Hand-over after the visit to the effects house, for design.

They shoot tabletop and effects passes, and need a six-axis camera robot arm on its own pedestal, to be moved from stage to stage. We expect to sell 60 a year.

**The shot**
- Payload 16 kg, its centre of mass up to 120 mm ahead of the mounting face and 100 mm off its axis.
- Reach 2 m from the base axis to the wrist centre. Mounting face up to 3 m above the floor.
- Speeds: base 200°/s, shoulder 175, elbow 190, wrist 430, 430 and 630. The base pans a full turn.
- Passes are laid over one another: the same path, run the same way, repeats within 0.1 mm.

**The stage**
- Rolls through a scene door 1.0 m wide and 2.8 m high, camera off, and weighs at most 1,000 kg as it does. It must not tip on a 10° ramp.
- Its base takes up at most 3 × 3 m of floor; the arm may reach beyond. It stands free for ordinary moves; some stages let us drill the floor for violent ones.
- Arm and wrist IP65, 4 to 45 °C.
- Crew stand close by. It holds its pose when power is cut, and if control fails at full speed, base, shoulder and elbow are caught at their ends of travel.

**Given**
- Mounting face ISO 9409-1-50-7-M6. Camera on 3/8-16 screws, accessories on 15 mm rods.
- Our separate controller cabinet: 400 V three-phase, 8 kVA, with MIL-DTL-5015 connectors, shells 28 and 14S.

**Who makes it**
A machine builder with turning, milling, gear cutting, cylindrical grinding, sheet metal and welding. Around it are iron and light-metal foundries, die casters, forges, extruders, moulders of plastic and rubber, printing bureaus, heat treaters, coaters, board assemblers and the usual drive and bearing suppliers.

---

**What the shot asks of each joint**

I allow 35 kg for the link, 50 kg for the forearm with its drives and 15 kg for the wrist. Stretched level:

- Shoulder: (35 × 0.49 + 50 × 1.13 + 15 × 1.85 + 16 × 2.12) × 9.81 = about 1,330 N m.
- Elbow: (50 × 0.15 + 15 × 0.87 + 16 × 1.14) × 9.81 = about 380 N m.
- Wrist bend and roll: 16 × 9.81 × 0.29 = 46 N m, about 50 with the head.
- Flange: 16 × 9.81 × 0.10 = 16 N m.

**Decisions**

1. **Proportions.** The shoulder lies 160 mm ahead of the base axis and 520 above the foot. The link is 980 long; the wrist centre lies 860 ahead of the elbow and 150 above it. Reach is 160 + 980 + √(860² + 150²) = 2,013 mm. With the foot 875 above the floor, the mounting face reaches 3.40 m.

2. **Standing free.** A1 and A2 at peak together ask about 9,000 N m of tilt (estimate). A plain block as wide as the 1.0 m door would need 9,000 / (9.81 × 0.5) = 1.8 t, so it loses. Instead, four outriggers bolt to a cross of beams, with feet on a radius of 1,750, and sixteen 25 kg plates lie low in the pedestal. That holds about 10,500 N m. Reversing both axes from full speed asks 12,200, so each foot also has two M12 anchor holes. The controller must bar such reversals until the crew confirm, at each start, that all four feet are anchored; that isn't in the model yet. With the arm's overhang one foot may carry 7 kN; 1.315 m in, the 60 × 120 × 4 tube sees about 230 MPa, in S355; its end weld is still to be worked out for fatigue.

3. **Base and shoulder drives.** A motor on the base axis would fill the bore that the cables need. The motors therefore stand beside their axes. A 20 to 92 spur pair drives a hollow 33 to 1 cycloidal reducer, 152 to 1 in all. The motor's 12 N m gives 1,820 N m; the reducer carries 1,570, and I rate the axis at 1,400. At 200°/s the motor turns 5,060 rpm of its 5,200.

4. **One-sided link.** A forked link would stop the forearm from folding past it. One hollow beam on the right lets the elbow turn from −138° to 175°. Its waist, about 132 × 96 with 8 mm walls, sees roughly 40 MPa at the full 3,800 N m peak. The elbow's 121 to 1 cycloidal unit carries 600 N m.

5. **Wrist motors behind the elbow.** Motors in the wrist would need power cables across a joint that turns ±350°, and would put 6.9 kg a metre further out. I put three in a row behind the elbow and drive through concentric shafts: a 42 × 36 tube, a 25 × 17 tube and a 12 mm bar. Bearings steady the inner two. So held, the shafts whirl only near 10,000 rpm (estimate), and they run at up to about 5,800. The price is that A4 disturbs A5 and A6, and A5 disturbs A6; the controller corrects this.

6. **Wrist.** Strain wave units give 80 to 1 and 63 N m at A4 and A5, and 50 to 1 and 25 N m at A6. The swinging head has two cheeks, one on the A5 reducer and one on a ball bearing. Four M6 at 9 N m, about 7.5 kN each, clamp the first cheek to the head, on average 96 mm from A5's axis. Their friction holds 4 × 7,500 × 0.15 × 0.096 = 430 N m; A5 peaks at 137. A belt along the second cheek takes A6 past the A5 joint. The wrist bolts off as a unit.

7. **More than a full turn, yet stopped.** A fixed stop allows less than 360°. Here a hook on the column pushes a pin 68 mm each way along a rail, so the base turns ±187° before it stops. In a crash the pin tears a 35 mm web at about 45 kN, for 1,540 J. The shoulder has crush cups: 1,340 J / 60 kN = 22 mm. 6061-T6 may crack instead of folding, so they are of softer 5052-H32, whose 3.5 mm wall yields at 313 mm² × 193 MPa = 60 kN. The elbow has a steel finger that bends 15 mm at 16 kN. All these forces are estimates.

8. **Cables.** Twelve screened cables form one trunk of about 30 mm. It lies in a free coil on an acetal sheet in the drum, which takes most of the pan, then rises through a lined tube in the reducer. Conduit carries the eight cables of A3 to A6 along the link. A board in the drum's sealed connector box reads all six resolvers.

9. **Sealing.** O-rings lie under the A1 to A3 reducers and motors, lip seals run on the turning shafts, and the trunk is potted where it leaves the column's crown.

**How the pieces are made at 60 a year**

- Drum and column: sand-cast iron, heavy and low; the column's threads hold both main reducers.
- Link, arm housing, forearm, wrist body and head: sand-cast A356. Cores make the first four hollow, and 60 a year doesn't justify steel dies. Joint seats are then machined.
- Frame: laser-cut S235 plate and sawn box section in S235 and S355, welded; most threads are cut afterwards.
- Panels: 2 mm sheet, cut and folded.
- Shafts: turned C45, with seal tracks hardened and ground.
- Spur gears: hobbed 16MnCr5, case-hardened.
- Cable clamps, wrist covers and door pulls: sintered PA12, which needs no mould.
- Bought: motors, reducers, bevel gears, belts, bearings, castors and feet.

**Putting it together and keeping it running**

1. Weld the frame; fit castors, outriggers, ballast, cowl, adapter plate and panels.
2. Join drum, column and A1 reducer; add the A2 reducer, link and elbow, and the motors of A1 to A3.
3. Build and shim the wrist on the bench.
4. Fit forearm, A4 drive and A5 tube; plug the wrist on; push the A6 bar in from behind.
5. Fit the wrist motors and their belts, then harness and potting.
6. Bolt the arm down, set the zeros with a gauge and fit the camera mount.

The A4 and A5 belts are reached through two ports, the A6 belt under its cover. Grease passes in at one plug and out at another. Rail, bush, cups and finger are renewed after a crash.

**Check against the brief**

- Payload: static torques met at the elbow (380 of 530 N m), wrist (50 of 63) and flange (16 of 25). Not shown at the shoulder: 1,330 of 1,400 N m rests on the masses allowed above, which must be replaced by the model's before release.
- Reach 2,013 mm and height 3.40 m: met.
- Speeds: the motors reach them; the A5 motor comes closest in the wrist, with about 5,800 of 6,000 rpm when A4 turns too. Open for the A4 and A5 reducers, whose supplier must confirm 5,730 rpm at the input.
- Full turn: met, 370° in control.
- Repeatability 0.1 mm: to be tested. There are no encoders at the outputs. The A1 spur pair has 0.2 mm of play, which is 0.2 / 92 / 33 × 2,013 = 0.13 mm at the wrist when torque reverses. A pass run the same way reverses it at the same points; the test must show that the play then repeats. If it doesn't, the spur flanks must be ground to less play.
- Mass through the door: met, 891 kg without outriggers.
- Door: met, 820 mm over swivelled castor pedals and about 2.5 m high when folded.
- Ramp: missed as long as nothing locks the arm folded. Folded it should tip at 17°, which is to be tested, but at 9° if rolled stretched out with its load.
- Floor: met, 2.63 m square over the feet.
- Standing free: to be tested on its four feet, 10,500 against 9,000 N m. Locking the drives until those feet bear: missed.
- IP65 and 4 to 45 °C: to be tested.
- Holding pose: met by brake rating; the shoulder's gives 18 × 151.8 = 2,730 N m against 1,330, the elbow's 970 against 380, the wrist's 160 against 50 and the flange's 100 against 16.
- Caught at the ends: missed at the shoulder going forward, where the column's rim stops the link 17 mm after it touches the buffer. With the buffer's 10 mm squashed flat, the cup has only 7 of its 22 mm, and takes 7 × 60 = 420 of 1,340 J. At the other ends the sums leave out a drive that keeps pushing. At the base it adds 3,900 × 0.035 / 0.214 = 640 J to the 1,540, and the web takes only 1,575: missed. At the elbow it pushes with 1,500 / 0.0975 = 15.4 kN, against the finger's 16: missed. At the shoulder's rear it takes up 25 of the cup's 60 kN, so that the cup must fold 38 mm instead of 22: not shown. A switch ahead of each stop must cut the drives, or rail, cup and finger must take more; then they are to be tested. Before release, a cup in a press must show that it folds at its 60 kN without cracking.
- Mounting face, camera screws, rods and connectors: met, with seven M6 on a 50 mm circle, 3/8-16, 15 mm, and shells 28 and 14S.
- Supply: not shown. Motor ratings add up to 10.9 kW, so the cabinet must share out 8 kVA; what speeds that leaves when axes move together is to be worked out.

Other weak spots:

- At the A2 reducer's peak the A1 bearing would see 3,900 + 116 × 9.81 × 0.16 = 4,080 N m, against 4,000. The controller therefore caps A2 at 3,800, which gives 3,980. That leaves out the column's overhang and the side load as A1 speeds up, so the bearing may be overloaded: both must be added, and the caps lowered or a larger reducer taken.
- The hardened spur flanks stay unground, which costs play and noise.

Still to be done. The model that follows has none of these changes yet, and all four hold up its release:

1. The drives must stay locked until all four outriggers' feet bear. To be worked out are a switch that closes under each foot's load, its lead along the outrigger, and its place in the cabinet's stop circuit.
2. A push bar must lock the arm folded, and fit it in no other pose. To be worked out are its seats on arm and pedestal, and its strength on the ramp.
3. The forward shoulder stop must come sooner, so that its cup has its full 22 mm after the buffer's 10. To be worked out are the range that this leaves, and what keeps the wrist off the floor and the camera off the outriggers, which they can meet before that stop.
4. The drives must be cut ahead of the stops of base, shoulder and elbow, or those stops must take more. To be worked out are the switches, their places and leads, and what each stop must then still take.

design.py (build123d, millimetres) builds the pieces and their assembly, and ends with product, the parts list, where each made piece names the folder of its shop programs. Its other words: bodies: what moves as one, the first standing still; joins: how the copies of a body hold; joints: a tree, each at 0 in the pose drawn; stops: copies that meet at the end of a range; couples: gears, screws, belts and cables; followers: pushed along until they touch; cables: drawn only; order: each copy with the way it comes from, and how far; show: about six seconds of the product at work; pushed: stays until it is moved on; yearly: how many are made in a year; spec: the ratings, loads, sizes and flows of such a product; drives: what moves each axis; tools: tool points with their payload; harnesses: wires and cables with their ends, holds and runs, cut to length; tolerances: datums, sizes and fits that matter, by piece. Part 1 of 6:

FILE: design.py
"""Six-axis cinema camera robot of 2 m reach and 16 kg payload, on its pedestal."""

import math
from bisect import bisect
from collections import defaultdict, namedtuple
from functools import cache
from itertools import accumulate

from build123d import *


def polar(radius, angle):
    return radius * math.cos(math.radians(angle)), radius * math.sin(math.radians(angle))


def circle_of(diameter, count, start=0):
    return [polar(diameter / 2, start + 360 * k / count) for k in range(count)]


def corners(x, y, centre=(0, 0)):
    return [(centre[0] + i * x, centre[1] + j * y) for i, j in ((1, 1), (-1, 1), (-1, -1), (1, -1))]


def radial(plane, radius, angle, z=0):
    """The plane that looks away from this one's normal, at a radius from it."""
    return Plane(plane.from_local_coords((*polar(radius, angle), z)), plane.z_dir, plane.from_local_coords(polar(1, angle)) - plane.origin)


def tangential(plane, radius, angle, way, ahead):
    """The plane that looks along a circle, counter-clockwise for way 1, and stands ahead of the point at this angle."""
    out = radial(plane, radius, angle)
    return Plane(out.origin, out.z_dir, way * plane.z_dir.cross(out.z_dir)).offset(ahead)


X, Y, Z = Vector(1, 0, 0), Vector(0, 1, 0), Vector(0, 0, 1)
CENTRE = [(0, 0)]

# ---- Axes
BASE_Z = 875  # floor to the arm's foot
SHOULDER_X, SHOULDER_Z = 160, 520
LINK_LENGTH = 980
FOREARM_RISE, FOREARM_LENGTH = 150, 860
WRIST_LENGTH = 153
POSE = {"A1": -30, "A2": -63.5, "A3": 81, "A4": -3, "A5": 105, "A6": 36}
RANGE = {"A1": (-185, 185), "A2": (-185, 65), "A3": (-138, 175), "A4": (-350, 350), "A5": (-130, 130), "A6": (-350, 350)}

# Frames of the links: x forward, y to the robot's left
FLOOR = Location()
BASE = Pos(0, 0, BASE_Z) * Rot(0, 0, -90)
COLUMN = BASE * Rot(0, 0, POSE["A1"])
LINK = COLUMN * Pos(SHOULDER_X, 0, SHOULDER_Z) * Rot(0, POSE["A2"] + 90, 0)
ARM = LINK * Pos(0, 0, LINK_LENGTH) * Rot(0, POSE["A3"] - 90, 0)
WRIST = ARM * Pos(FOREARM_LENGTH, 0, FOREARM_RISE) * Rot(POSE["A4"], 0, 0)
HEAD = WRIST * Rot(0, POSE["A5"], 0)
TOOL = HEAD * Rot(POSE["A6"], 0, 0) * Plane((WRIST_LENGTH, 0, 0), Y, X).location  # z out of the flange, x along the lens

# ---- Standard sizes
PITCH = {3: 0.5, 4: 0.7, 5: 0.8, 6: 1, 8: 1.25, 10: 1.5, 12: 1.75, 16: 2, 20: 2.5, 24: 3}
TAP_DRILL = {3: 2.5, 4: 3.3, 5: 4.2, 6: 5, 8: 6.8, 10: 8.5, 12: 10.2, 16: 14, 20: 17.5, 24: 21}
CLEARANCE = {3: 3.4, 4: 4.5, 5: 5.5, 6: 6.6, 8: 9, 10: 11, 12: 13.5, 16: 17.5, 20: 22, 24: 26}
COUNTERBORE = {3: 6.5, 4: 8, 5: 10, 6: 11, 8: 15, 10: 18, 12: 20, 20: 40}
CAP_HEAD = {3: (5.5, 2.5), 4: (7, 3), 5: (8.5, 4), 6: (10, 5), 8: (13, 6), 10: (16, 8), 12: (18, 10), 20: (30, 17)}  # ISO 4762: across, key
BUTTON_HEAD = {4: (7.6, 2.2, 2.5), 5: (9.5, 2.75, 3), 6: (10.5, 3.3, 4), 8: (14, 4.4, 5)}  # ISO 7380: across, high, key
NUT = {4: (7, 3.2), 16: (24, 14.8), 24: (36, 12)}  # ISO 4032, and M24 thin to ISO 4035: across flats, high
WASHER = {4: (4.3, 9, 0.8), 8: (8.4, 16, 1.6), 12: (13, 24, 2.5), 16: (17, 30, 3), 20: (21, 37, 3)}  # ISO 7089: bore, across, thick
BEARING = {"6007": (35, 62, 14), "6701": (12, 18, 4), "6800": (10, 19, 5), "6805": (25, 37, 7), "6807": (35, 47, 7), "6808": (40, 52, 7), "6901": (12, 24, 6), "63001": (12, 28, 12)}
KEY = {3: (8, 1.8), 4: (10, 2.5)}  # DIN 6885 by width: length, depth in the shaft
Clip = namedtuple("Clip", "groove ring thick slot")  # the groove's diameter, the ring's width and thickness, the groove's width
SHAFT_CLIP, HUB_CLIP, BORE_CLIP = Clip(23.9, 3, 1.2, 1.3), Clip(33, 3.9, 1.5, 1.6), Clip(25.2, -2.6, 1.2, 1.3)  # DIN 471 25 and 35, DIN 472 24
SHIM, SHIM_D = 0.5, {10: 14, 25: 30}  # by bore; each is chosen from 0.3 to 0.7 at the build, to set a mesh or to take up play
Buffer = namedtuple("Buffer", "d high stud length")
BIG_BUFFER, SMALL_BUFFER = Buffer(30, 10, 8, 10), Buffer(15, 8, 4, 6)
TIE_MOUNT, TIE_AHEAD, TIE_SEAT, TIE_TAP, TIE_BOSS = (22, 11, 8), 10, 3, 11, 24  # screwed mounts for cable ties; the tie lies ahead of the screw
# Grease ports of A1, A3 and the wrist, two to a gear room, closed by sunk DIN 906 plugs
Port = namedtuple("Port", "d pitch length key tap")
PORT, DRAIN_PORT, PORT_SUNK = Port(10, 1, 8, 5, 12), Port(12, 1.5, 10, 6, 15), 1.5
# Each of A1 to A5 has a reamed hole on either side of its joint. A two-pin gauge enters both with link upright, forearm level
# and A1, A4 and A5 at 0, which fixes the resolver's turn; for A6 it takes the flange's pin hole and a hole in the head
ZERO_HOLE = 6  # across and deep
LEAD_IN = 0.5
EDGE_BREAK = 0.5  # on the rims of cut faces that a hand meets; lesser edges are broken 0.35 and not drawn
SHEET_BREAK = 0.25  # what the brush takes off the cut edges of the pedestal's panels
PRESS = 0.01  # k5, ground: the A1 pinion in its bearing
BOND_PLAY = 0.03  # turned seats that take retaining compound, and bearing rings that slide in their bores
PILOT_PLAY = 0.08
STOCK = 3  # on cast faces that are machined
DRAFT = 1.5
CORD, GROOVE_W, GROOVE_DEPTH = 2, 2.5, 1.55  # O-rings are squeezed 22% and fill 81% of their grooves

# ---- Pedestal
PEDESTAL_W, PEDESTAL_D, SHEET, BEND_R = 670, 700, 2, 2
PLATE = 20
FLOOR_PLATE_Z, DECK_Z, CAP_Z = 302, 717, 815  # undersides
FRAME_W, FRAME_D = PEDESTAL_W - 10, PEDESTAL_D - 10
POST, POST_WALL, POSTS = 70, 6, corners(245, 200)
NECK_TUBE, NECK_WALL = 300, 10
DECK_WINDOWS, DECK_HOLE = [(560, 70, (0, 280)), (120, 250, (245, 0))], 250  # each twice; they keep the weight low
FLOOR_WINDOWS = [(320, 80, (0, 265)), (70, 280, (250, 0))]  # each twice, between the beams
CAP, RISER, ADAPTER = 400, 290, 400
ADAPTER_SCREWS, ADAPTER_SUNK = [*corners(115, 115), *circle_of(230, 4)], 13
COWL_DROP, COWL_ANGLE, COWL_HOLE, COWL_SCREWS = 93, 45, RISER + 4, corners(188, 188)
COWL_POST = (8, 17, 10)  # hexagon posts hold the cowl down, under the adapter's corners: across flats, high, thread
BREATHER, BREATHER_PITCH = 12, 1.5  # a breather drain in the adapter's middle lets condensed water out of the drum
GLIDE_D, GLIDE_THICK = 340, 2  # the harness's coil slides on this sheet
PANEL_FLANGE, PANEL_GAP, PANEL_SCREW_IN = 30, 2, 18  # the gap lies between the doors, and under each upper flange
MAGNET_D, MAGNET_THICK = 15, 3  # they hold the panels' upper edges to the deck
DOOR_SCREWS_X, SIDE_SCREWS_Y = (50, 185), (-170, 0, 170)
PULL_X, PULL_Z, PULL_W, PULL_H, PULL_DEPTH = 240, 640, 86, 22, 26
# Braked castors stand under the corners. The robot is rolled folded, with A2 at -125 and A3 at 155 and its brakes closed: so it tips
# at 17 degrees without its outriggers, and stretched out with 16 kg at 9
CASTORS = [Pos(x, y) * Rot(0, 0, 180 * (x > 0)) for x, y in corners(285, 285)]
CASTOR_HOLES, CASTOR_HEIGHT, CASTOR_WHEEL, CASTOR_TRAIL = corners(40, 52.5), 140, 100, 45
CASTOR_PLATE, CASTOR_PAD, CASTOR_TREAD = (110, 140, 6), 15, 76
# Four outriggers are bolted to a cross of beams under the floor plate, and come off for doors. On their feet the robot stands against
# 10,500 N m of tilt, where A1 and A2 together at their motors' peak ask 9000 with 16 kg. For moves that reverse both from full speed,
# which ask 12,200, each foot is anchored by two M12. The feet wind 29 clear of the floor, so that it rolls with its outriggers on
OUTRIGGER_TURNS, CROSS_REACH, FOOT_REACH = (45, 135, 225, 315), 395, 1750
BEAM_W, BEAM_H, BEAM_WALL = 60, 140, 5
LEG_H, LEG_WALL, LEG_SLOPE = 120, 4, 4
BEAM_FLANGE, LEG_FLANGE, BEAM_SCREWS, BEAM_VENT = (125, 136), (125, 132), corners(48, 45), 30
FOOT_BLOCK, FOOT_THREAD, FOOT_STUD = (40, 70, 126), 40, 24  # the thread lies low, where the stud bends least
BALLAST_W, BALLAST_D, BALLAST_COUNT, BALLAST_RODS = 400, 430, 16, [(-100, 0), (100, 0)]  # 25 kg each
BALLAST_SLOT, BALLAST_GRIP = 18, (110, 30, 170)
WAND_HOLDER = (-6, 68)  # along the front of the cowl, and down its slope

# ---- Bought drive units
Motor = namedtuple("Motor", "side length pilot circle screw flange shaft reach key boss plug")
MAIN_MOTOR = Motor(side=112, length=222, pilot=95, circle=130, screw=8, flange=12, shaft=22, reach=40, key=6, boss=(40, 22), plug=23)
ELBOW_MOTOR = Motor(side=92, length=186, pilot=70, circle=106, screw=6, flange=10, shaft=19, reach=40, key=6, boss=(30, 14), plug=23)
WRIST_MOTOR = Motor(side=64, length=168, pilot=40, circle=70, screw=5, flange=8, shaft=11, reach=40, key=4, boss=(24, 4), plug=17)
MOTOR_SPIGOT = 2.5
PLUG_THREAD = 6
Plug = namedtuple("Plug", "across height mouth length")
PLUG = {23: Plug(across=26, height=22, mouth=24, length=60), 17: Plug(across=21, height=16, mouth=18, length=50)}
# A reducer seats on z = 0; its output face looks up, its input down.
Reducer = namedtuple("Reducer", "flange thick circle count screw body pilot output reach out_circle out_count out_screw hub bore ratio")
MAIN_REDUCER = Reducer(256, 20, 234, 12, 10, 210, 14, 176, 66, 140, 12, 12, 78, 68, 33)
ELBOW_REDUCER = Reducer(180, 14, 163, 12, 8, 144, 10, 118, 50, 92, 12, 8, 30, 19, 121)
WRIST_REDUCER = Reducer(110, 8, 100, 12, 4, 88, 14, 76, 22, 60, 8, 5, 44, 35, 80)
FLANGE_REDUCER = Reducer(86, 12, 76, 8, 4, 66, 18, 56, 13, 44, 8, 4, 22, 12, 50)
FLANGE_SUNK = 4.2
INPUT_RACE, INPUT_WIDTH, INPUT_SHOULDER = 8, 5, 3  # the two bearings on a strain wave unit's hub: race and shoulder over the hub's diameter
RECESS, WAVE_RECESS = 3, 1.5  # centring depth on a reducer's output
# Bores of the O-rings that keep the grease in A1 to A3, and water out of the base
FLANGE_RING = {MAIN_REDUCER: 214, ELBOW_REDUCER: 147, MAIN_MOTOR: 100, ELBOW_MOTOR: 75}
OUTPUT_RING, TUBE_RING, FOOT_RING = 118, 65, 360

# ---- Spur stage of A1 and A2
# The teeth are hobbed and then case-hardened, with backlash to take up the distortion; the flanks stay unground
MODULE, PINION_TEETH, GEAR_TEETH, BACKLASH = 2, 20, 92, 0.1
GEAR_CENTRES = MODULE * (PINION_TEETH + GEAR_TEETH) / 2
GEAR_DEPTH, GEAR_WIDTH, GEAR_SCREWS = 28, 18, circle_of(96, 6)  # depth: below the reducer's seat
GEAR_RECESS, GEAR_SUNK = 110, 3.5  # for its screws, whose tips stay 1.5 short of the reducer's crank wheels
GEAR_ROOM, GEAR_ROOM_DEPTH, PINION_ROOM, PINION_CORE = 198, 53, 48, 42
PINION_RELIEF, MOTOR_KEY_DEPTH = (28.5, 4), 2.8  # the groove into which the keyway's slotting tool runs out: across, wide
PINION_KEYWAY = MAIN_MOTOR.key + 0.08  # DIN 6885, at the wide end of D10; the draw screw clamps the pinion, so the play is no backlash
PINION_TIP, PINION_WIDTH, PINION_SLEEVE, PINION_COLLAR = GEAR_DEPTH - 2, 22, 34, 40
PINION_GAP, PINION_WEB = 4, 18  # gap: to the motor's face; web: under the draw screw's head
PINION_BORE_DEPTH = MAIN_MOTOR.reach - PINION_GAP  # the draw screw clamps the web to the shaft's end
MOTOR_PAD_DEPTH, NECK_HEIGHT, NECK_ROOM = 95, 72, 56
PINION_ROOM_DEPTH = MOTOR_PAD_DEPTH - PINION_TIP + 2

# ---- Base
FOOT, FOOT_THICK, FOOT_CORNER = 380, 25, 20
FOOT_BOLTS, FOOT_PINS, FOOT_PIN, FOOT_SLOT = corners(160, 160), [(115, 168), (-115, -168)], 12, 15
DRUM_FOOT_D, DRUM_TOP_D, DRUM_HEIGHT, DRUM_WALL = 372, 361, 276, 10
DECK_UNDER, DECK_TOP, DECK_D, DECK_BACK_D = 190, 215, 212, 180
BOX_X, BOX_W, BOX_TOP = -232, 236, 243
BOX_FACE = Plane((BOX_X, 0, 122), -Y, -X)
BOX_OPENING, BOX_PLATE, BOX_TAP = (176, 140), (204, 180, 12), 6.5
BOX_SCREWS = [*corners(95, 82), (0, 82), (0, -82)]
BOX_RING = (184, 150, 16)  # middle of the groove: wide, high, corner
MOTOR_SOCKET_AT, DATA_SOCKET_AT, EARTH_AT = (-40, -42), (35, -42), (72, -50)
Shell = namedtuple("Shell", "flange pitch screw_hole rear thread hole")  # MIL-DTL-5015, shells 28 and 14S; hole: in the plate
MOTOR_SHELL, DATA_SHELL = Shell(50.8, 39.7, 3.7, 41.3, 44.45, 42), Shell(30.2, 23, 3.2, 19.05, 22.2, 20)
DECK_STUDS = [polar(80, a) for a in (210, 150)]  # for the earth core, and for the strap to the connector plate
BOARD_SIZE, BOARD_AT, BOARD_STANDOFF = (160, 80, 1.6), (0, 26), 10
BOARD_HOLES = [*corners(75, 35), (0, 35), (0, -35)]
# Sine and cosine have their own returns. The fifth pin takes the screen's drain wire, and leads it through the board's standoffs to the earthed plate.
RESOLVER_PINS = ["EXC_P", "SIN{}_P", "COS{}_P", "TEMP{}", "CHASSIS", "EXC_N", "SIN{}_N", "COS{}_N", "GND"]
DATA_PINS = ["+24V", "GND", "DATA_A", "DATA_B"]
TUBE_D, TUBE_BORE, TUBE_FLANGE, TUBE_SCREWS, TUBE_TOP = 62, 54, (92, 6), circle_of(77, 4, 45), 345
TUBE_SEAL = (TUBE_D, 80, 8)
LINER_BORE, LINER_PLAY, LINER_BELL = 50, 0.3, (66, 8)
WELL_DRAINS, WELL_DRAIN = [radial(Plane.XY, 182, a, DECK_TOP + 1) for a in (130, 250)], (10, 26)  # they keep water off the A1 seal
# The A1 drain leads from the reducer's bore down into the deck, and through it to the outside
A1_DRAIN, A1_DRAIN_LENGTH, A1_DRAIN_AT, A1_DRAIN_DROP = radial(Plane.XY, 182, 240, 202), 141, polar(38.5, 240), (9, 13)
DRUM_ZERO = radial(Plane.XY, 181, 240, 262)
# The column's hook pushes the stop pin along its rail, so that A1 ends at 187 degrees each way. In a crash the pin tears on through a web
# beyond the slot's end, at about 45 kN, which takes the 1540 J of a pan at full speed with 16 kg; rail and bush are then renewed
STOP_SEAT, STOP_TRAVEL, STOP_SEAT_RING = Plane((-214, 0, BOX_TOP - 2), Y, Z), 68, (370, 540)
STOP_SEAT_STEP = (STOP_SEAT_RING[0] / 2, (141, 219))  # the ledge that is left along the drum: its radius and angles
STOP_RAIL, STOP_EAR, STOP_WEB = (248, 48, 22), (40, 92, 52), (35, 3.5)  # ear: its root and its corner along the rail, its reach; web: long, thick
STOP_SCREWS, STOP_SUNK, STOP_TAP = [(-100, -38), (100, -38)], 12, 28
STOP_DOWELS, STOP_DOWEL = [(-76, -29), (76, -29)], (12, 36)
STOP_PIN, STOP_PIN_FOOT, STOP_BUSH, STOP_PLAY = (20, 35), (34, 6), (32, 12), 0.5  # across, high
BASE_CLAMP, TRUNK_BORE = Plane((0, -126, 160), Y, -Z), 29  # it squeezes the bare trunk of 30.4
BOX_TIE = Plane((-108, -79, 151), (0.8, -0.6, 0), -Z)
FOOT_SCREW = radial(Plane.XY, 185.4, 0, FOOT_THICK + 6)  # for a bonding lead to the set
INLET_FACE, INLET_SIZE, INLET_SCREWS = Plane((72, FOOT / 2 - 2, 12), -X, Y), (110, 78, 16), [(-35, 0), (35, 0)]
INLET_SOCKET_AT, INLET_SEAT = (38, 26), (INLET_SIZE[0] + 24, 50, 11)

# ---- Rotating column
COLUMN_D, COLUMN_RIM_Z, COLUMN_TOP_Z = 372, 306, 347
A1_MOTOR_ANGLE, A2_MOTOR_ANGLE = 165, 205
SHOULDER_D, SHOULDER_FACE_Y = 284, 14
A1_SEAT = Plane((0, 0, DRUM_HEIGHT + 2), (*polar(1, A1_MOTOR_ANGLE), 0), -Z)  # x toward the pinion
A2_SEAT = Plane((SHOULDER_X, -54, SHOULDER_Z), X, -Y).rotated((0, -A2_MOTOR_ANGLE, 0))
A1_PAD = Plane(A1_SEAT.from_local_coords((GEAR_CENTRES, 0, -MOTOR_PAD_DEPTH)), X, Z)
A2_PAD = Plane(A2_SEAT.from_local_coords((GEAR_CENTRES, 0, -MOTOR_PAD_DEPTH)), X, Y)
MOTOR_PAD = 118
SEAL_FACE = A1_SEAT.offset(-GEAR_ROOM_DEPTH)
COLUMN_WEB = [(46, 322), (176, 304), (156, 350, 30), (156, 400), (60, 470), (46, 415)]
WEB_POCKET = [(62, 348, 5), (88, 346, 5), (88, 388, 5), (62, 402, 5)]
SHOULDER_FAIRING = [(40, 595), (0, 531), (0, 500), (50, 500)]
STOP_HOOK = [(140, 290), (212, 290), (212, 266), (240, 266), (240, 320), (200, 334), (140, 336)]
# The controller keeps the ranges. Just beyond them a post on the link meets a buffer on the column, a lug on the link one on the elbow,
# and the head one on the wrist's neck. Buffers cushion a slow touch; behind those of A2 and A3 stand parts that yield in a crash
OVERRUN = 2
POST_CIRCLE, POST_ANGLE, POST_D, POST_END, POST_REACH = 155, 63, (60, 48), -56, 26  # reach: its radius where it meets the buffers
# An A2 buffer stands on a cup that folds at about 60 kN, and leans along the chord of its way: 22 mm take the 1340 J of full speed with 16 kg.
# Forward the floor leaves no room for a stretched arm, and the column's rim is the last stop, 17 mm on, of which the buffer takes up to 10
CRUSH_D, CRUSH_WALL, CRUSH_LENGTH, CRUSH_FLOOR, CRUSH_LEAN = 32, 3.5, 62, 4, 6
CRUSH_LID, CRUSH_SPIGOT, CRUSH_TAP = 5, 6, 15
A2_STOPS = [tangential(Plane((SHOULDER_X, -86, SHOULDER_Z), X, -Y), polar(POST_CIRCLE, CRUSH_LEAN)[0], POST_ANGLE - 90 - limit - way * (OVERRUN + CRUSH_LEAN), way,
                       polar(POST_CIRCLE, CRUSH_LEAN)[1] - POST_REACH - BIG_BUFFER.high - CRUSH_LID - CRUSH_LENGTH) for limit, way in zip(RANGE["A2"], (-1, 1))]
A2_LUG, A2_LUG_END, A2_LUG_SEAT = (12, 20), 104, (24, 64, 10)  # one lug carries both cups: how far it runs straight behind each, half its width
A1_FILLER = Plane((A1_PAD.origin.X, A1_PAD.origin.Y - MOTOR_PAD / 2, 355), X, -Y)
COLUMN_ZEROS = [radial(Plane.XY, COLUMN_D / 2, 240, 292), radial(Plane((SHOULDER_X, 0, SHOULDER_Z), X, -Y), 140.5, 120, 40)]
RIM_SCREW = radial(Plane.XY, COLUMN_D / 2, 140, 292)
OIL_PLUG_FACE, OIL_PLUGS = Plane((SHOULDER_X, SHOULDER_FACE_Y + 4, SHOULDER_Z), X, Y), [(0, 83), (0, -83)]
OIL_PLUG_DEPTH, SEALING_RING = 21, 1.5
LIFTING_HOLES, LIFTING_MOUTH = [polar(160, a) for a in (55, 110, 225, 305)], Plane.XY.offset(311)
A2_SWIVEL = -55  # of the motor's sockets
BOOT_D, BOOT_THICK, BUNDLE = 78, 3, 30
POTTING_RING, POTTING_WALL = (90, 15), 5  # across, high
COLUMN_CLAMP = Plane((-10, -140, 324), X, Z)

# ---- Link: rows along it, its width, and its outer and inner side
LINK_PARTING = -150
LINK_PLANE = Plane((0, 0, 0), Z, Y)
LINK_ROWS = [(s, -w, w, outer, inner, 4, LINK_PARTING) for s, w, outer, inner in [
    (-128, 128, -178, -106), (12, 127, -180, -106), (100, 112, -190, -108), (200, 91, -201, -112), (340, 74, -209, -116), (480, 66, -212, -116),
    (620, 66, -210, -116), (760, 75, -202, -116), (880, 93, -190, -116), (970, 100, -180, -116), (1080, 100, -176, -116)]]
LINK_WALL, COVER_RIM = 8, 234  # rim: in degrees
A3_SEAT = Plane((0, -56, 0), X, -Y)
Hub = namedtuple("Hub", "seat reducer skirt gap floor pocket boss cover_y relief")
SHOULDER_HUB = Hub(Plane((0, A2_SEAT.origin.Y - MAIN_REDUCER.reach, 0), X, Y), MAIN_REDUCER, 246, 33, 20, 168, 200, -184, 116)
ELBOW_HUB = Hub(Plane((0, A3_SEAT.origin.Y - ELBOW_REDUCER.reach, LINK_LENGTH), X, Y), ELBOW_REDUCER, 180, 25, 19, 116, 150, -184, 72)
HUB_COVER = 3
POST_TOP = Plane((polar(POST_CIRCLE, POST_ANGLE)[0], POST_END, polar(POST_CIRCLE, POST_ANGLE)[1]), X, Y)
FINGER_ANGLE = 180  # the A3 stop stands behind the elbow, and the link's lug opposite the middle of the range
ELBOW_LUG, ELBOW_LUG_HIGH = [(-13.8, 83), (13.8, 83), (21.6, 102.5, 4), (-21.6, 102.5, 4)], 48  # at the parting; from the elbow's seat
ELBOW_LUG_TURN = sum(RANGE["A3"]) / 2 - FINGER_ANGLE
ELBOW_ZERO_ANGLE = 225
LINK_ZEROS = [radial(Plane.XZ, 123.5, 120, 98), radial(Plane((0, 0, LINK_LENGTH), X, -Y), 90.5, ELBOW_ZERO_ANGLE, 94)]
LINK_CLAMPS = [Plane((-18, -214, s), X, -Y) for s in (340, 690)]
CLAMP_SIZE, CLAMP_BORE, CLAMP_PLATE, CLAMP_TAP, CLAMP_SCREWS = (66, 28, 22), 33.5, 3, 15, [(-24, 0), (24, 0)]

# ---- Arm housing: rows along it, its underside and top, and its half width
ARM_PLANE = Plane((0, 0, 0), X, -Y)
ARM_REAR, ARM_FRONT = -33, 305
ARM_ROWS = [(x, low, high, -w, w, n, 0) for x, low, high, w, n in [
    (ARM_REAR - STOCK, 107, 193, 110, 6), (20, 104, 200, 108, 5), (100, 96, 214, 93, 3.5), (200, 84, 222, 77, 2.6), (ARM_FRONT + 2 * STOCK, 81, 219, 69, 2)]]
ARM_WALL, ARM_ROOM_X, ARM_PASSAGE, A4_WAY = 10, (22, 228), 42, 46
# The core is squarer than the skin, so that the wall is as thick in the corners as along the flanks
ARM_CORE_ROWS = [(x, low, high, -w, w, n, 0) for x, low, high, w, n in [
    (ARM_ROOM_X[0], 104, 200, 108, 5.5), (100, 96, 214, 93, 3.9), (165, 90, 219, 82, 3.1), (ARM_ROOM_X[1], 92, 220, 72, 2.5)]]
ELBOW_D, ELBOW_ROOM, ELBOW_WALL = 186, 132, 18
ELBOW_WEB = [(x, low, high, -left, right, 3.5, 0) for x, low, high, left, right in [
    (-28, 50, 132, 10, 46), (20, 20, 140, 11, 50), (75, -10, 150, 14, 50), (135, 42, 150, 32, 48), (190, 72, 150, 38, 42), (236, 94, 150, 28, 28)]]
WEB_ROOM = [(-14, 90, 6), (44, 80, 20), (96, 30, 6), (172, 88, 6), (172, 126), (20, 126), (20, 108, 6), (-14, 108, 6)]
A3_PAD = Plane((0, 12, 0), X, Y)
A3_PORTS = [Plane(A3_PAD.origin + up * 56 * Z, X, Y) for up in (-1, 1)]
# The A3 buffers sit on a steel finger, which bends 15 mm at 16 kN, for the 240 J of full speed with 16 kg; two dowels take its moment
FINGER_SEAT, FINGER_THICK = radial(ARM_PLANE, 91.5, FINGER_ANGLE).rotated((-90, 0, 0)), 12
FINGER_HEAD, FINGER_HEAD_AT, FINGER, FINGER_ROOT = (100, 28), -4, (25, 78), 6  # finger: wide, and where it ends
FINGER_SCREWS, FINGER_DOWELS = ([(side * x, FINGER_HEAD_AT) for side in (1, -1)] for x in (18, 38))
FINGER_TAP, FINGER_BUFFERS = 20, [Plane((side * FINGER[0] / 2, 10 - FINGER[1], FINGER_THICK / 2), Y, side * X) for side in (1, -1)]
ARM_ZERO = radial(ARM_PLANE, 92.5, ELBOW_ZERO_ANGLE, 18)  # beyond the ends of the reducer's screws
ARM_REAR_FACE = Plane((ARM_REAR, 0, FOREARM_RISE), Y, -X)
ARM_FRONT_FACE = Plane((ARM_FRONT, 0, FOREARM_RISE), Y, X)
MOTOR_SPACING, MOTOR_PLATE = 72.5, (218, 84, 12, 14)  # wide, high, thick, corner
MOTOR_PLATE_SCREWS = [*corners(MOTOR_SPACING / 2, 35.5), (0, 35.5), (0, -35.5)]
MOTOR_PLATE_PINS, MOTOR_PLATE_PIN, PIN_DEPTH, PIN_SLOT = [(18, 35.5), (-18, -35.5)], 4, 8, 5.5
PULLEY_HOLE, SLIDE_SCREW = 56, 4  # the motors of A4 and A5 slide 0.75 each way on undersize screws, to tension their belts
FLOAT = 1  # room behind the shafts' rear bearings: the forearm grows 0.35 more than they do when warm
MOTOR_PLATE_BORE, MOTOR_PLATE_SUNK = 33, 5.5
BELT_ROOM, BELT_ROOM_DEPTH = (203, 58), 41
# Through two plugged ports the belts are led onto the motors' pulleys, and their tension is measured
BELT_PORT_FACE, BELT_PORTS, BELT_PORT, BELT_PORT_PITCH, BELT_PORT_SEAT = Plane((-15, 0, 191), X, Z), [(0, 55), (0, -55)], 25, 1.5, 31
BELT_PORT_DEPTH = BELT_PORT_FACE.origin.Z - FOREARM_RISE - BELT_ROOM[1] / 2
FOREARM_SCREWS = [polar(56, a + b) for a in (45, 135, 225, 315) for b in (-9, 9)]
SCREW_POCKET_X, SCREW_POCKET_IN, SCREW_POCKET_R = (242, 293), 19, 6.5
ARM_BOSSES = [Plane((x, y, 145), X, Y) for x, y in ((200, 84), (236, 80))]
ARM_EYE = Plane((22, 0, 206), X, Z)
ARM_CLAMP = Plane((262, 0, 76), X, -Z)
# The motors' cables are tied to three bosses on the housing's flank, to a rib under it and to the motor plate's edge; x is the way they run
FLANK_TIES = {"elbow": Plane((172, 74, 102), (-1, 0, 0.2), Y), "flank": Plane((84, 90, 106), (-1, 0, -0.15), Y), "A3": Plane((160, 18, 46), (-1, 0, -0.6), Y)}
TIE_RIB, TIE_RIB_END = 101, 90
RIB_TIE = Plane(Location((0, 0, TIE_RIB), (180 + DRAFT, 0, 0)) * Location((4, -76, 0), (0, 0, 160)))
PLATE_TIE = Plane((-18, MOTOR_PLATE[1] / 2, MOTOR_PLATE[2] / 2), X, Y)
FOREARM_TAP = 26

# ---- Forearm tube: distance from the arm housing, radius
FOREARM_FACE = 400
FOREARM_OUTLINE = [(0, 69), (90, 65), (180, 59), (270, 54), (320, 53)]
FOREARM_BAND = 36  # turned with the spigot and its face; the tube is held by it while its front is machined
FOREARM_WAIST, FOREARM_BELL = 352, [(376, 58), (FOREARM_FACE, 61)]
FOREARM_ROOM = [(30, 38), (42, 59), (180, 52), (280, 46.5), (365, 46.5), (375, 41)]
FOREARM_SPIGOT, FOREARM_PILOT_DEPTH = (92, 5), 32
A4_SEAT = ARM_FRONT_FACE.offset(FOREARM_FACE)
FOREARM_ZERO = radial(Plane.XY, 60.5, 270, FOREARM_FACE - 10)
COLLAR_AT, COLLAR_W, COLLAR_D, COLLAR_BORE, COLLAR_EYE = 336, 26, 132, 106, 76
COLLAR_SCREW_AT, COLLAR_LUG, COLLAR_TRAP = 61, 12, NUT[4][0] + 0.3
COLLAR_LOCK, COLLAR_LOCK_SEAT = Plane((0, -COLLAR_BORE / 2, COLLAR_AT), X, -Y), 8  # a screw keeps the eye upright

# ---- Wrist shafts and belts
BELT_PITCH, BELT_WIDTH, PULLEY_WIDTH = 5, 9, 13
PULLEY_TEETH = {"A4": 32, "A5": 26, "A6": 18}  # both of a pair; the A4 belt passes over the A5 pulley
IDLER_AT, IDLER_FOOT, IDLER_BUSH, IDLER_HOLE, IDLER_WASHER = (42.5, 15.3), (15, 1.5), 13.8, 6, 1  # it slides 1 each way on its screw
A5_BELT_X, A4_BELT_X = ARM_REAR + 1, ARM_REAR + 16  # rear faces of the pulleys
A4_TUBE, A4_BORE, A5_TUBE, A6_BAR = (42, 36), 28, (25, 17), 12  # the A4 tube has a journal at each end, with this bore
SHAFT_KEY = 3  # the shafts carry 2.5 N m at most; a larger key would cut through the tubes, so the hubs are ordered with this keyway
# A sealed ball bearing steadies the A5 tube in the A4 tube, and two more the A6 bar in the A5 tube. The three would whirl at about 10,000 rpm,
# and run at 5730 at most. Each is straightened to 0.1 of run-out, and the tubes are balanced to G 6.3.
A4_STEADY_DEPTH, STEADY_DEPTH, JOURNAL_SEAT, JOURNAL_COLLAR, JOURNAL_PIN = 185, 200, 20, 3, (3, 6)
Mitre = namedtuple("Mitre", "teeth face back front bore hub")  # back, front: from the apex
BEVEL_MODULE = 1.5
BIG_MITRE = Mitre(teeth=36, face=8, back=36, front=23, bore=25, hub=30)
SMALL_MITRE = Mitre(teeth=20, face=6, back=22, front=11, bore=10, hub=15)
# Each gear's back lies on a shim. The wrist has its own two input shafts, one in the other, each on two bearings that stand back to back on a land;
# those of a cross shaft lie between a shoulder and a circlip in the bore.
A5_BEARINGS, A5_LAND, A5_NOSE = (BIG_MITRE.back + SHIM, 83), 34, 19.5  # behind the wrist's centre
A6_BEARINGS = (SMALL_MITRE.back + SHIM, 89)
CROSS_BEARINGS, CROSS_PULLEY, CROSS_LEAD = (39, 56), 69, (0.6, 1.5)  # from the wrist's middle plane; lead: the cone that lifts the seal's lip
CROSS_CLIP, CROSS_SHOULDER, CROSS_BORE_DEPTH = CROSS_BEARINGS[1] + BEARING["6901"][2], 21, 36
# Every shaft that leaves a gear case runs in an FKM lip seal, on a hardened and ground track. The cases are half filled, and gain 0.15 bar
# when warm, of the 0.5 that the seals hold; a vent would weep, as A4 turns every side down.
Seal = namedtuple("Seal", "bore outer width at")
A5_SEAL, A6_SEAL, CROSS_SEAL = Seal(30, 42, 7, 96), Seal(14, 22, 5, 95), Seal(15, 24, 7, 46)
# The A5 tube and the A6 bar plug into sockets in those input shafts, with sliding keys, and float between them and the motor plate.
# A thin sleeve leads the seals' lips over the sockets' slots.
SOCKET_FLOOR, A5_MOUTH, A6_MOUTH, SOCKET_KEY, SOCKET_SLOT = 106, 128, 126, 118, 112  # behind the wrist's centre
A6_PLUG, SLOT_W = 9, SHAFT_KEY + 0.04  # with its key the bar's end passes through the steady bearings
COUPLING_X, COUPLING_D, COUPLING_LENGTH, COUPLING_SEAT, COUPLING_PIN = ARM_REAR - 2, 15, 48, 17, 3

# ---- Wrist
A4_OUTPUT = A4_SEAT.origin.X + WRIST_REDUCER.reach - FOREARM_LENGTH
# The wrist is a unit: eight screws in pockets of its bell hold it to a flange on the A4 reducer's output, centred by a spigot and clocked by a pin.
WRIST_SKIRT, WRIST_SKIRT_END, WRIST_SKIRT_CONE, WRIST_BLEND = 122, A4_OUTPUT - 20, -128, 14
WRIST_BELL = [(112, -121), (100, -112), (80, -92), (78, -70), (78, -20)]  # diameter, x
WRIST_REAR, WRIST_FLANGE_FACE = (Plane((WRIST_BELL[0][1], 0, 0), Y, -X), Plane.XY.offset(WRIST_BELL[0][1]))
BELL_STEPS, WRIST_FLANGE_BORE, WRIST_FLANGE_SUNK = [(113, 13), (92, 18.5)], 46, 6  # room for the A4 reducer: diameter, depth
WRIST_SPIGOT, WRIST_SCREWS, WRIST_TAP, WRIST_PIN_AT = (76, 2.5), circle_of(94, 8, 22.5), 11, (45, 0)
WRIST_SCREW_SEAT, WRIST_POCKET, WRIST_POCKET_FLOOR = 6.5, (25, 16, 3.5), 38
BARREL_D, BARREL_RIGHT = 112, -50
A5_SEAT = Plane((0, 52, 0), X, Y)
WRIST_FRONT = Plane((BARREL_D / 2, 0, 0), Y, X)
GEAR_CASE_D, GEAR_CASE_FLOOR, WHEEL_ROOM, END_CAP = 72, -36, 64, (30, 9)
GEAR_CASE_FACE = Plane((GEAR_CASE_FLOOR, 0, 0), Y, X)
WRIST_PORTS = [Plane((0, 0, up * BARREL_D / 2), X, up * Z) for up in (1, -1)]
A5_STOPS, A5_STOP_SEAT = [Plane((-82, 0, up * 32), X, up * Z) for up in (1, -1)], 17
WRIST_FLANGE_ZERO, WRIST_ZERO = radial(Plane.XY, WRIST_SKIRT / 2, 270, -136), Plane((0, -36, BARREL_D / 2), X, Z)
TRUNNION = Plane((0, -66, 0), X, -Y)
CHEEK_R, CHEEK_END, CHEEK_END_R, CHEEK_END_Z = 57, 110, 30, 13
BELT_CHEEK, DRIVE_CHEEK, HEAD_HALF = (-53, -68), (66, 80), 90
BELT_FACE, CHEEK_SEAT = Plane((0, BELT_CHEEK[1], 0), X, -Y), Plane((0, DRIVE_CHEEK[0], 0), X, Y)
A6_APEX, HEAD_GEAR_ROOM, HEAD_GEAR_DEPTH = 85, 38, 100
BRIDGE = [(53, 0, 24), (87, -40, 10), (110, -39, 16), (112, 0), (110, 39, 16), (87, 40, 10)]
NOSE_D = 88
A6_SEAT = Plane((128, 0, 0), Y, X)
HEAD_PORTS = [Plane((92, 30, up * 39.5), X, up * Z) for up in (1, -1)]
HEAD_ZEROS = [Plane((0, -61, CHEEK_R), X, Z), Plane((118, 0, NOSE_D / 2), X, Z)]
CHEEK_SCREWS = [(x, side * z) for x, z in ((85, 29), (99, 23)) for side in (1, -1)]
COVER_SCREWS = [(-18, 45), (-18, -45), (56, 38), (56, -38)]
COVER_WALL, COVER_ROUND, COVER_BOSS, COVER_SEAT = 2.5, 9.5, 13, 6
FOAM_THICK, FOAM_GAP, FOAM_WIDTH = 3, 2, 5  # the belt cover's bosses leave this gap for its gasket
# ISO 9409-1-50-7-M6
TOOL_PILOT, TOOL_BORE, TOOL_BORE_DEPTH, TOOL_PIN = 63, 31.5, 6, 6
TOOL_RECESS, TOOL_SUNK = 0.8, 5
TOOL_PIN_AT, *TOOL_THREADS = circle_of(50, 8)
TOOL_THICK = WRIST_LENGTH - A6_SEAT.origin.X - FLANGE_REDUCER.reach

# ---- Camera rig
RIG_REAR, RIG_CORNER, MOUNT_THICK, CAMERA_PLATE_THICK = -145, 10, 16, 15
MOUNT_FRONT, MOUNT_SIDES = 60, (-40, 56)
CAMERA_PLATE_X, CAMERA_PLATE_SIDES = (-70, 80), (-84, 76)
RIG_SCREWS = [(-130, -26), (-130, 42), (-40, 44), (30, 44)]
CAMERA_BODY, CAMERA_AT, LENS_HEIGHT = (130, 112, 100), (-10, -23), 62
CAMERA_SCREW, CAMERA_SCREWS = 9.53, [(-25, 0), (25, 0)]  # 3/8-16 UNC, from the camera's middle; they engage only 6, as cameras' sockets are shallow
LENS_D, LENS_LENGTH = 90, 125
ROD_D, ROD_BORE, LONG_ROD, SHORT_ROD = 15, 12, 500, 110
ROD_BLOCK, ROD_HEIGHT, ROD_BLOCK_SCREWS = (22, 38, 28), 14, [(0, -13.5), (0, 13.5)]
LONG_ROD_AT, SHORT_ROD_AT = (0, -65), (66, 56)
FOCUS_X, FOCUS_WHEEL, FOCUS_WHEEL_D, FOCUS_KNOB = 84, (-15.7, 38), 40, (18, -44)  # module 0.8, 50 teeth


# ---- Lofted bodies


def section(x, y0, y1, z0, z1, n, mid, slope, side):
    """The outline across X at x: y0 to y1 wide at height mid, z0 to z1 high. n: 2 an ellipse, 3 full, 6 nearly square; (above, below) if they differ. Both halves lean in from mid by slope, the draft."""
    y, half, edges = (y0 + y1) / 2, (y1 - y0) / 2, []
    for high, power in zip((z1 - mid, z0 - mid), n if isinstance(n, tuple) else (n, n)):
        if abs(high) < 1e-6:
            edges.append(Edge.make_line((x, y1, mid), (x, y0, mid)))
            continue
        lean = min(slope * abs(high), 0.6 * half)
        turns = [k * math.pi / 400 for k in range(401)]
        rise = [abs(math.sin(t)) ** (2 / power) if 0 < k < 400 else 0 for k, t in enumerate(turns)]
        fine = [Vector(x, y + (half - lean * r) * math.copysign(abs(math.cos(t)) ** (2 / power), math.cos(t)), mid + high * r) for t, r in zip(turns, rise)]
        run = [0, *accumulate((b - a).length for a, b in zip(fine, fine[1:]))]
        spots = [(bisect(run, s := run[-1] * k / 12) - 1, s) for k in range(1, 12)]
        points = [fine[0], *(fine[i] + (fine[i + 1] - fine[i]) * ((s - run[i]) / (run[i + 1] - run[i])) for i, s in spots), fine[-1]]
        ways = [Vector(0, -lean, way * high).normalized() * (run[-1] / 12) for way in (1, -1)]
        edges.append(Edge.make_spline(points, ways, parameters=list(range(13)), scale=False))
    return Wire([edges[side < 0], Edge.make_line((x, y0, mid), (x, y1, mid))] if side else edges)


def rounded(s, depth, how):
    """Rows that close the end s over depth: a "dome", a barrel about "y" or "z" (which narrows at its tip, for draft), or "flat" with an edge of that radius."""
    x, y0, y1, z0, z1, n, mid = s
    y, out = (y0 + y1) / 2, []
    for f in (0.12, 0.2, 0.3, 0.4, 0.5, 0.6, 0.7, 0.8, 0.87, 0.93, 0.97, 0.99, 1):
        fy, fz = {"dome": (f, f), "y": (1, f), "z": (f, 1 - (1 - f) ** 4 * 1.3), "flat": (1, 1)}[how]
        edge = abs(depth) * (1 - f) * (how == "flat")
        out.append((x + depth * (1 - math.sqrt(1 - f * f)), y + (y0 - y) * fy + edge, y + (y1 - y) * fy - edge, mid + (z0 - mid) * fz + edge, mid + (z1 - mid) * fz - edge, n, mid))
    return out

def even(rows):
    """Rows at even steps, on curves that pass through the given ones and never overshoot them: a loft through uneven sections bulges."""
    flat = [(*r[:5], *(r[5] if isinstance(r[5], tuple) else (r[5], r[5])), r[6]) for r in rows]
    steps = [math.hypot(b[0] - a[0], max(abs(v - u) for u, v in zip(a[1:5], b[1:5]))) for a, b in zip(flat, flat[1:])]
    rates = [[(v - u) / h for u, v in zip(a, b)] for a, b, h in zip(flat, flat[1:], steps)]
    slopes = [rates[0], *([2 * p * q / (p + q) if p * q > 0 else 0 for p, q in zip(a, b)] for a, b in zip(rates, rates[1:])), rates[-1]]
    out, count = [], min(max(round(sum(steps) / 15), 20), 40)
    for i in range(count):
        s, k = i * sum(steps) / (count - 1), 0
        while k < len(steps) - 1 and s > steps[k]:
            s, k = s - steps[k], k + 1
        t, h = s / steps[k], steps[k]
        r = [(1 + 2 * t) * (1 - t) ** 2 * a + t * (1 - t) ** 2 * h * p + t * t * (3 - 2 * t) * b + t * t * (t - 1) * h * q for a, b, p, q in zip(flat[k], flat[k + 1], slopes[k], slopes[k + 1])]
        out.append((*r[:5], (r[5], r[6]), r[7]))
    return out


def laid(rows, wall, start, end, past):
    rows = [(*r[:5], r[5] if len(r) > 5 else 2.5, r[6] if len(r) > 6 else (r[3] + r[4]) / 2) for r in rows]
    if wall:
        slope = lambda k, i: (rows[min(k + 1, len(rows) - 1)][i] - rows[max(k - 1, 0)][i]) / (rows[min(k + 1, len(rows) - 1)][0] - rows[max(k - 1, 0)][0])
        rows = [(r[0], *(r[i] + wall * math.hypot(1, slope(k, i)) * (1 if i % 2 else -1) for i in range(1, 5)), *r[5:]) for k, r in enumerate(rows)]
    for way, how in ((1, start), (-1, end)):
        first, rest = (rows[0], rows[1:]) if way > 0 else (rows[-1], rows[-2::-1])
        first = (first[0] + way * (wall if how else -past * bool(wall)), *first[1:])
        rows = ((rounded(first, way * max(how[0] - wall, 1), how[1]) if how else [first]) + rest)[::way]
    return even(rows)


def body(rows, wall=0.0, start=None, end=None, side=0, past=1.0, draft=1.5, at=Plane.XY):
    """A smooth solid along X through rows (x, y0, y1, z0, z1, n, mid); n and mid may be left off; mid = z0 (a flat bottom) is for solid bodies with square or dome ends only.
    start, end: (depth, "dome", "y", "z" or "flat") closes that end inside the first or last x, round or with an edge radius, and the next row lies further in than depth; None cuts it square and leaves it open.
    With wall: the room inside, which runs past an open end. side: 1 or -1 gives only what lies above or below mid; a room then reaches 1 past it, so that a half shell is the one less the other. at: where X, Y and Z lie."""
    rows = [(*r[:6], r[6] - side * bool(wall)) for r in laid(rows, wall, start, end, past)]
    near = [(rows[max(k - 1, 0)], rows[min(k + 1, len(rows) - 1)]) for k in range(len(rows))]
    steep = [min(math.hypot(1, max(abs(b[1] - a[1]), abs(b[2] - a[2])) / (b[0] - a[0])), 4) for a, b in near]
    return Solid.make_loft([at * section(*r, math.tan(math.radians(draft)) * s, side) for r, s in zip(rows, steep)])


# ---- Features: each works on the part that is being built

CUT = Mode.SUBTRACT


def outline(points):
    """A polygon; a third number rounds that corner."""
    with BuildSketch(mode=Mode.PRIVATE) as sketch:
        Polygon(*[p[:2] for p in points], align=None)
        for x, y, *radius in points:
            if radius:
                fillet(sketch.vertices().sort_by_distance((x, y, 0))[0], radius[0])
    return sketch.sketch


def rectangle(w, h, r=0, at=(0, 0)):
    return outline([(*p, r) if r else p for p in corners(w / 2, h / 2, at)])


def stadium(length, width, at=(0, 0), angle=0):
    with BuildSketch(mode=Mode.PRIVATE) as sketch:
        with Locations(at):
            SlotOverall(length, width, rotation=angle)
    return sketch.sketch


def prism(sketch, z0, z1, plane=Plane.XY, mode=Mode.ADD, taper=0):
    face = sketch.face() if sketch.face().normal_at().Z * (z1 - z0) > 0 else -sketch.face()
    extrude(plane.offset(z0).location * face, amount=abs(z1 - z0), taper=taper, mode=mode)


def drafted(sketch, z0, z1, plane=Plane.XY):
    """A prism that narrows both ways from the parting plane."""
    for z in (z0, z1):
        prism(sketch, 0, z, plane, taper=DRAFT)


def leaned(face, pull):
    """Trims the stock on a face so that it leans away from the parting plane, which passes through the face's origin."""
    reach, drop = 200, 200 * math.tan(math.radians(DRAFT))
    prism(outline([(-reach, -drop), (0, 0), (reach, -drop), (reach, 30), (-reach, 30)]), -reach, reach, Plane(face.origin, pull, pull.cross(face.z_dir)), CUT)


def turned(points, plane=Plane.XY, mode=Mode.ADD):
    """The outline (radius, z) revolved about the plane's normal."""
    half = outline(points) if isinstance(points, list) else points
    revolve(Plane(plane.origin, plane.x_dir, -plane.y_dir).location * half.face(), Axis(plane.origin, plane.z_dir), mode=mode)


def rounds(d, z0, z1, spots=CENTRE, plane=Plane.XY, mode=Mode.ADD):
    with Locations(*[plane.location * Pos(x, y, (z0 + z1) / 2) for x, y in spots]):
        Cylinder(d / 2, abs(z1 - z0), mode=mode)


def holes(plane, spots, d, depth):
    rounds(d, -depth, 0, spots, plane, CUT)


def drilled(plane, d, depth, above=0):
    """A hole that ends in the drill's point."""
    turned([(0, above), (d / 2, above), (d / 2, -depth), (0, -depth - 0.3 * d)], plane, CUT)


def tapped(plane, spots, size, depth):
    holes(plane, spots, size, depth)
    holes(plane, spots, TAP_DRILL[size], depth + 2 * PITCH[size])


def counterbored(plane, spots, size, depth, sunk):
    holes(plane, spots, CLEARANCE[size], depth)
    holes(plane, spots, COUNTERBORE[size], sunk)


def seat(plane, d, depth, at=(0, 0)):
    """A fitting bore with a lead-in."""
    turned([(0, 0), (d / 2 + LEAD_IN, 0), (d / 2, -LEAD_IN), (d / 2, -depth), (0, -depth)], moved(plane, *at), CUT)


def ring_groove(plane, bore):
    turned(rectangle(GROOVE_W, GROOVE_DEPTH, at=((bore + CORD) / 2, -GROOVE_DEPTH / 2)), plane, CUT)


def faced(plane, d, height=20, spots=CENTRE):
    rounds(d, 0, height, spots, plane, CUT)


def face_in(part, plane):
    """The part's flat face at the plane's origin."""
    faces = [face for face in part.faces().filter_by(plane) if abs(plane.to_local_coords(face.center()).Z) < 0.001]
    return min(faces, key=lambda face: Face(face.outer_wire()).distance_to(plane.origin))


def break_rims(piece, *planes):
    for plane in planes:
        chamfer(face_in(piece.part, plane).outer_wire().edges(), EDGE_BREAK)


def break_arc(plane, r, angles):
    outward = plane.from_local_coords(polar(1, angles[0])) - plane.origin
    cut = outline([(r - 2 * EDGE_BREAK, EDGE_BREAK), (r + EDGE_BREAK, -2 * EDGE_BREAK), (r + EDGE_BREAK, EDGE_BREAK)]).face()
    revolve(Plane(plane.origin, outward, outward.cross(plane.z_dir)).location * cut, Axis(plane.origin, plane.z_dir), angles[1] - angles[0], mode=CUT)


def mouth_d(d, above):
    return d + 2 * (EDGE_BREAK + above)


def break_mouths(d, *planes):
    """Countersinks holes that are drilled into a casting's skin."""
    for plane in planes:
        turned([(0, 2 * STOCK), (mouth_d(d, 2 * STOCK) / 2, 2 * STOCK), (0, -mouth_d(d, 0) / 2)], plane, CUT)


def square_edges(part, longer):
    """The edges at which two faces meet about square, each with its faces."""
    sides = defaultdict(list)
    for face in part.faces():
        for edge in face.edges():
            sides[edge].append(face)
    return {edge: faces for edge, faces in sides.items() if edge.length > longer and faces[0].normal_at(edge @ 0.5).dot(faces[-1].normal_at(edge @ 0.5)) < 0.45}


def deburr(sheet):
    """Breaks both sides of the long cuts of a sheet piece."""
    chamfer(list(square_edges(sheet.part, PANEL_FLANGE + SHEET)), SHEET_BREAK)


def grease_port(plane, depth, port=PORT):
    rounds(port.d, -port.tap, STOCK, plane=plane, mode=CUT)
    drilled(plane, port.d - port.pitch, depth)


def zero_holes(*planes):
    for plane in planes:
        drilled(plane, ZERO_HOLE, ZERO_HOLE, STOCK)


def cross_seat(plane, reach, at=(0, 0)):
    """The bore for a cross shaft's bearings, with its shoulder and its circlip's groove; reach: from the gears' apex to the plane."""
    seat(plane, BEARING["6901"][1], reach - CROSS_BEARINGS[0], at)
    holes(plane, [at], CROSS_SHOULDER, CROSS_BORE_DEPTH)
    rounds(BORE_CLIP.groove, CROSS_CLIP - reach, CROSS_CLIP + BORE_CLIP.slot - reach, [at], plane, CUT)


def beside(face, y):
    """The plane at this y in which a buffer's lug is drawn: x along the face's normal, z toward -y."""
    return Plane((face.origin.X, y, face.origin.Z), face.z_dir, -Y)


def moved(plane, x=0, y=0, z=0):
    return Plane(plane.from_local_coords((x, y, z)), plane.x_dir, plane.z_dir)


def back(plane, depth=0):
    """The plane that looks the other way, depth behind this one."""
    return Plane(plane.offset(-depth).origin, plane.x_dir, -plane.z_dir)


def turned_over(spots):
    """The same places, seen from the other face."""
    return [(x, -y) for x, y in spots]


def level(z):
    return Plane.XY.offset(z)


def stepped(steps, bore=0):
    """The outline of a shaft from (diameter, from, to) steps, with a lead-in at each end."""
    points = [(d / 2, z) for d, z0, z1 in steps for z in (z0, z1)]
    (r0, z0), (r1, z1) = points[0], points[-1]
    return [(bore / 2, z0), (r0 - LEAD_IN, z0), (r0, z0 + LEAD_IN), *points[1:-1], (r1, z1 - LEAD_IN), (r1 - LEAD_IN, z1), (bore / 2, z1)]


def key_seat(d, z):
    """The plane on a shaft's +x side in which a key lies."""
    return Plane((d / 2, 0, z), Z, X)


def shaft_keyways(keyways):
    length, depth = KEY[SHAFT_KEY]
    for keyway in keyways:
        prism(stadium(length, SHAFT_KEY), -depth, 1, key_seat(*keyway), CUT)


def keyed_bore(d, width, z0, z1, depth=None):
    rounds(d, z0, z1, mode=CUT)
    reach = d / 2 + (depth or width - KEY[width][1] + 0.2)
    prism(rectangle(reach, width, at=(reach / 2, 0)), z0, z1, mode=CUT)


def hexagon(flats):
    return outline(circle_of(flats / math.cos(math.pi / 6), 6))


def flank(module, teeth, backlash, count=5):
    """Radius and half angle of an involute tooth of 20 degrees, from its root to its tip."""
    pitch, angle = module * teeth / 2, math.radians(20)
    base, root, tip = pitch * math.cos(angle), pitch - 1.25 * module, pitch + module
    start = max(base, pitch - module)
    involute = lambda a: math.tan(a) - a
    half = lambda r: (math.pi * module / 2 - backlash) / (2 * pitch) + involute(angle) - involute(math.acos(min(base / r, 1)))
    radii = [start + (tip - start) * k / (count - 1) for k in range(count)]
    return [(root, half(start) + 0.25 * module / root), *[(r, half(r)) for r in radii]]


def spur(teeth):
    side = flank(MODULE, teeth, BACKLASH)
    at = lambda r, a, k: polar(r, math.degrees(a) + 360 * k / teeth)
    edges = []
    for k in range(teeth):
        up, down = [at(r, -a, k) for r, a in side], [at(r, a, k) for r, a in side[::-1]]
        edges += [Edge.make_line(*up[:2]), Edge.make_three_point_arc(up[1], up[3], up[5]), Edge.make_line(up[5], down[0]),
                  Edge.make_three_point_arc(down[0], down[2], down[4]), Edge.make_line(*down[4:]), Edge.make_line(down[5], at(side[0][0], -side[0][1], k + 1))]
    return Sketch([Face(Wire(edges))])


def washer_seat(size):
    return WASHER[size][1] + 1.5


def case_screws(reducer):
    return circle_of(reducer.circle, reducer.count, 180 / reducer.count)


def output_screws(reducer):
    return circle_of(reducer.out_circle, reducer.out_count, 180 / reducer.out_count)


def motor_screws(motor, at=(0, 0)):
    return [(at[0] + x, at[1] + y) for x, y in circle_of(motor.circle, 4, 45)]


def case_tap(reducer):
    """How deep its screws' threads are cut: A1 and A2 seat on iron, the others on aluminium."""
    return reducer.screw * (2 if reducer is MAIN_REDUCER else 3)


def reducer_seat(plane, reducer):
    seat(plane, reducer.body, reducer.pilot + 1)
    tapped(plane, case_screws(reducer), reducer.screw, case_tap(reducer))
    if reducer in FLANGE_RING:
        ring_groove(plane, FLANGE_RING[reducer])


def motor_seat(plane, motor):
    seat(plane, motor.pilot, MOTOR_SPIGOT + 1)
    tapped(plane, motor_screws(motor), motor.screw, 2 * motor.screw + 2)
    ring_groove(plane, FLANGE_RING[motor])


# ---- Castings: each as it leaves the sand, then as it is machined. The pattern maker's fillets in inside corners are left out


@cache
def drum_pattern():
    foot, top, rim = DRUM_FOOT_D / 2, DRUM_TOP_D / 2, DRUM_HEIGHT + STOCK
    with BuildPart() as drum:
        drafted(rectangle(FOOT, FOOT, FOOT_CORNER), -STOCK, FOOT_THICK)
        turned([(0, 1), (foot, 1), (top, rim), (0, rim)])
        drafted(rectangle(120, BOX_W + 8, 10, (BOX_X + 60 - 3 * STOCK, 0)), -STOCK, BOX_TOP)  # connector box
        faced(BOX_FACE.offset(2), FOOT)
        turned([(0, rim), (top - DRUM_WALL, rim), (top - DRUM_WALL - 2, DECK_TOP - STOCK, 8), (104, DECK_TOP - STOCK), (100, DECK_TOP + STOCK), (0, DECK_TOP + STOCK)], mode=CUT)
    return drum.part
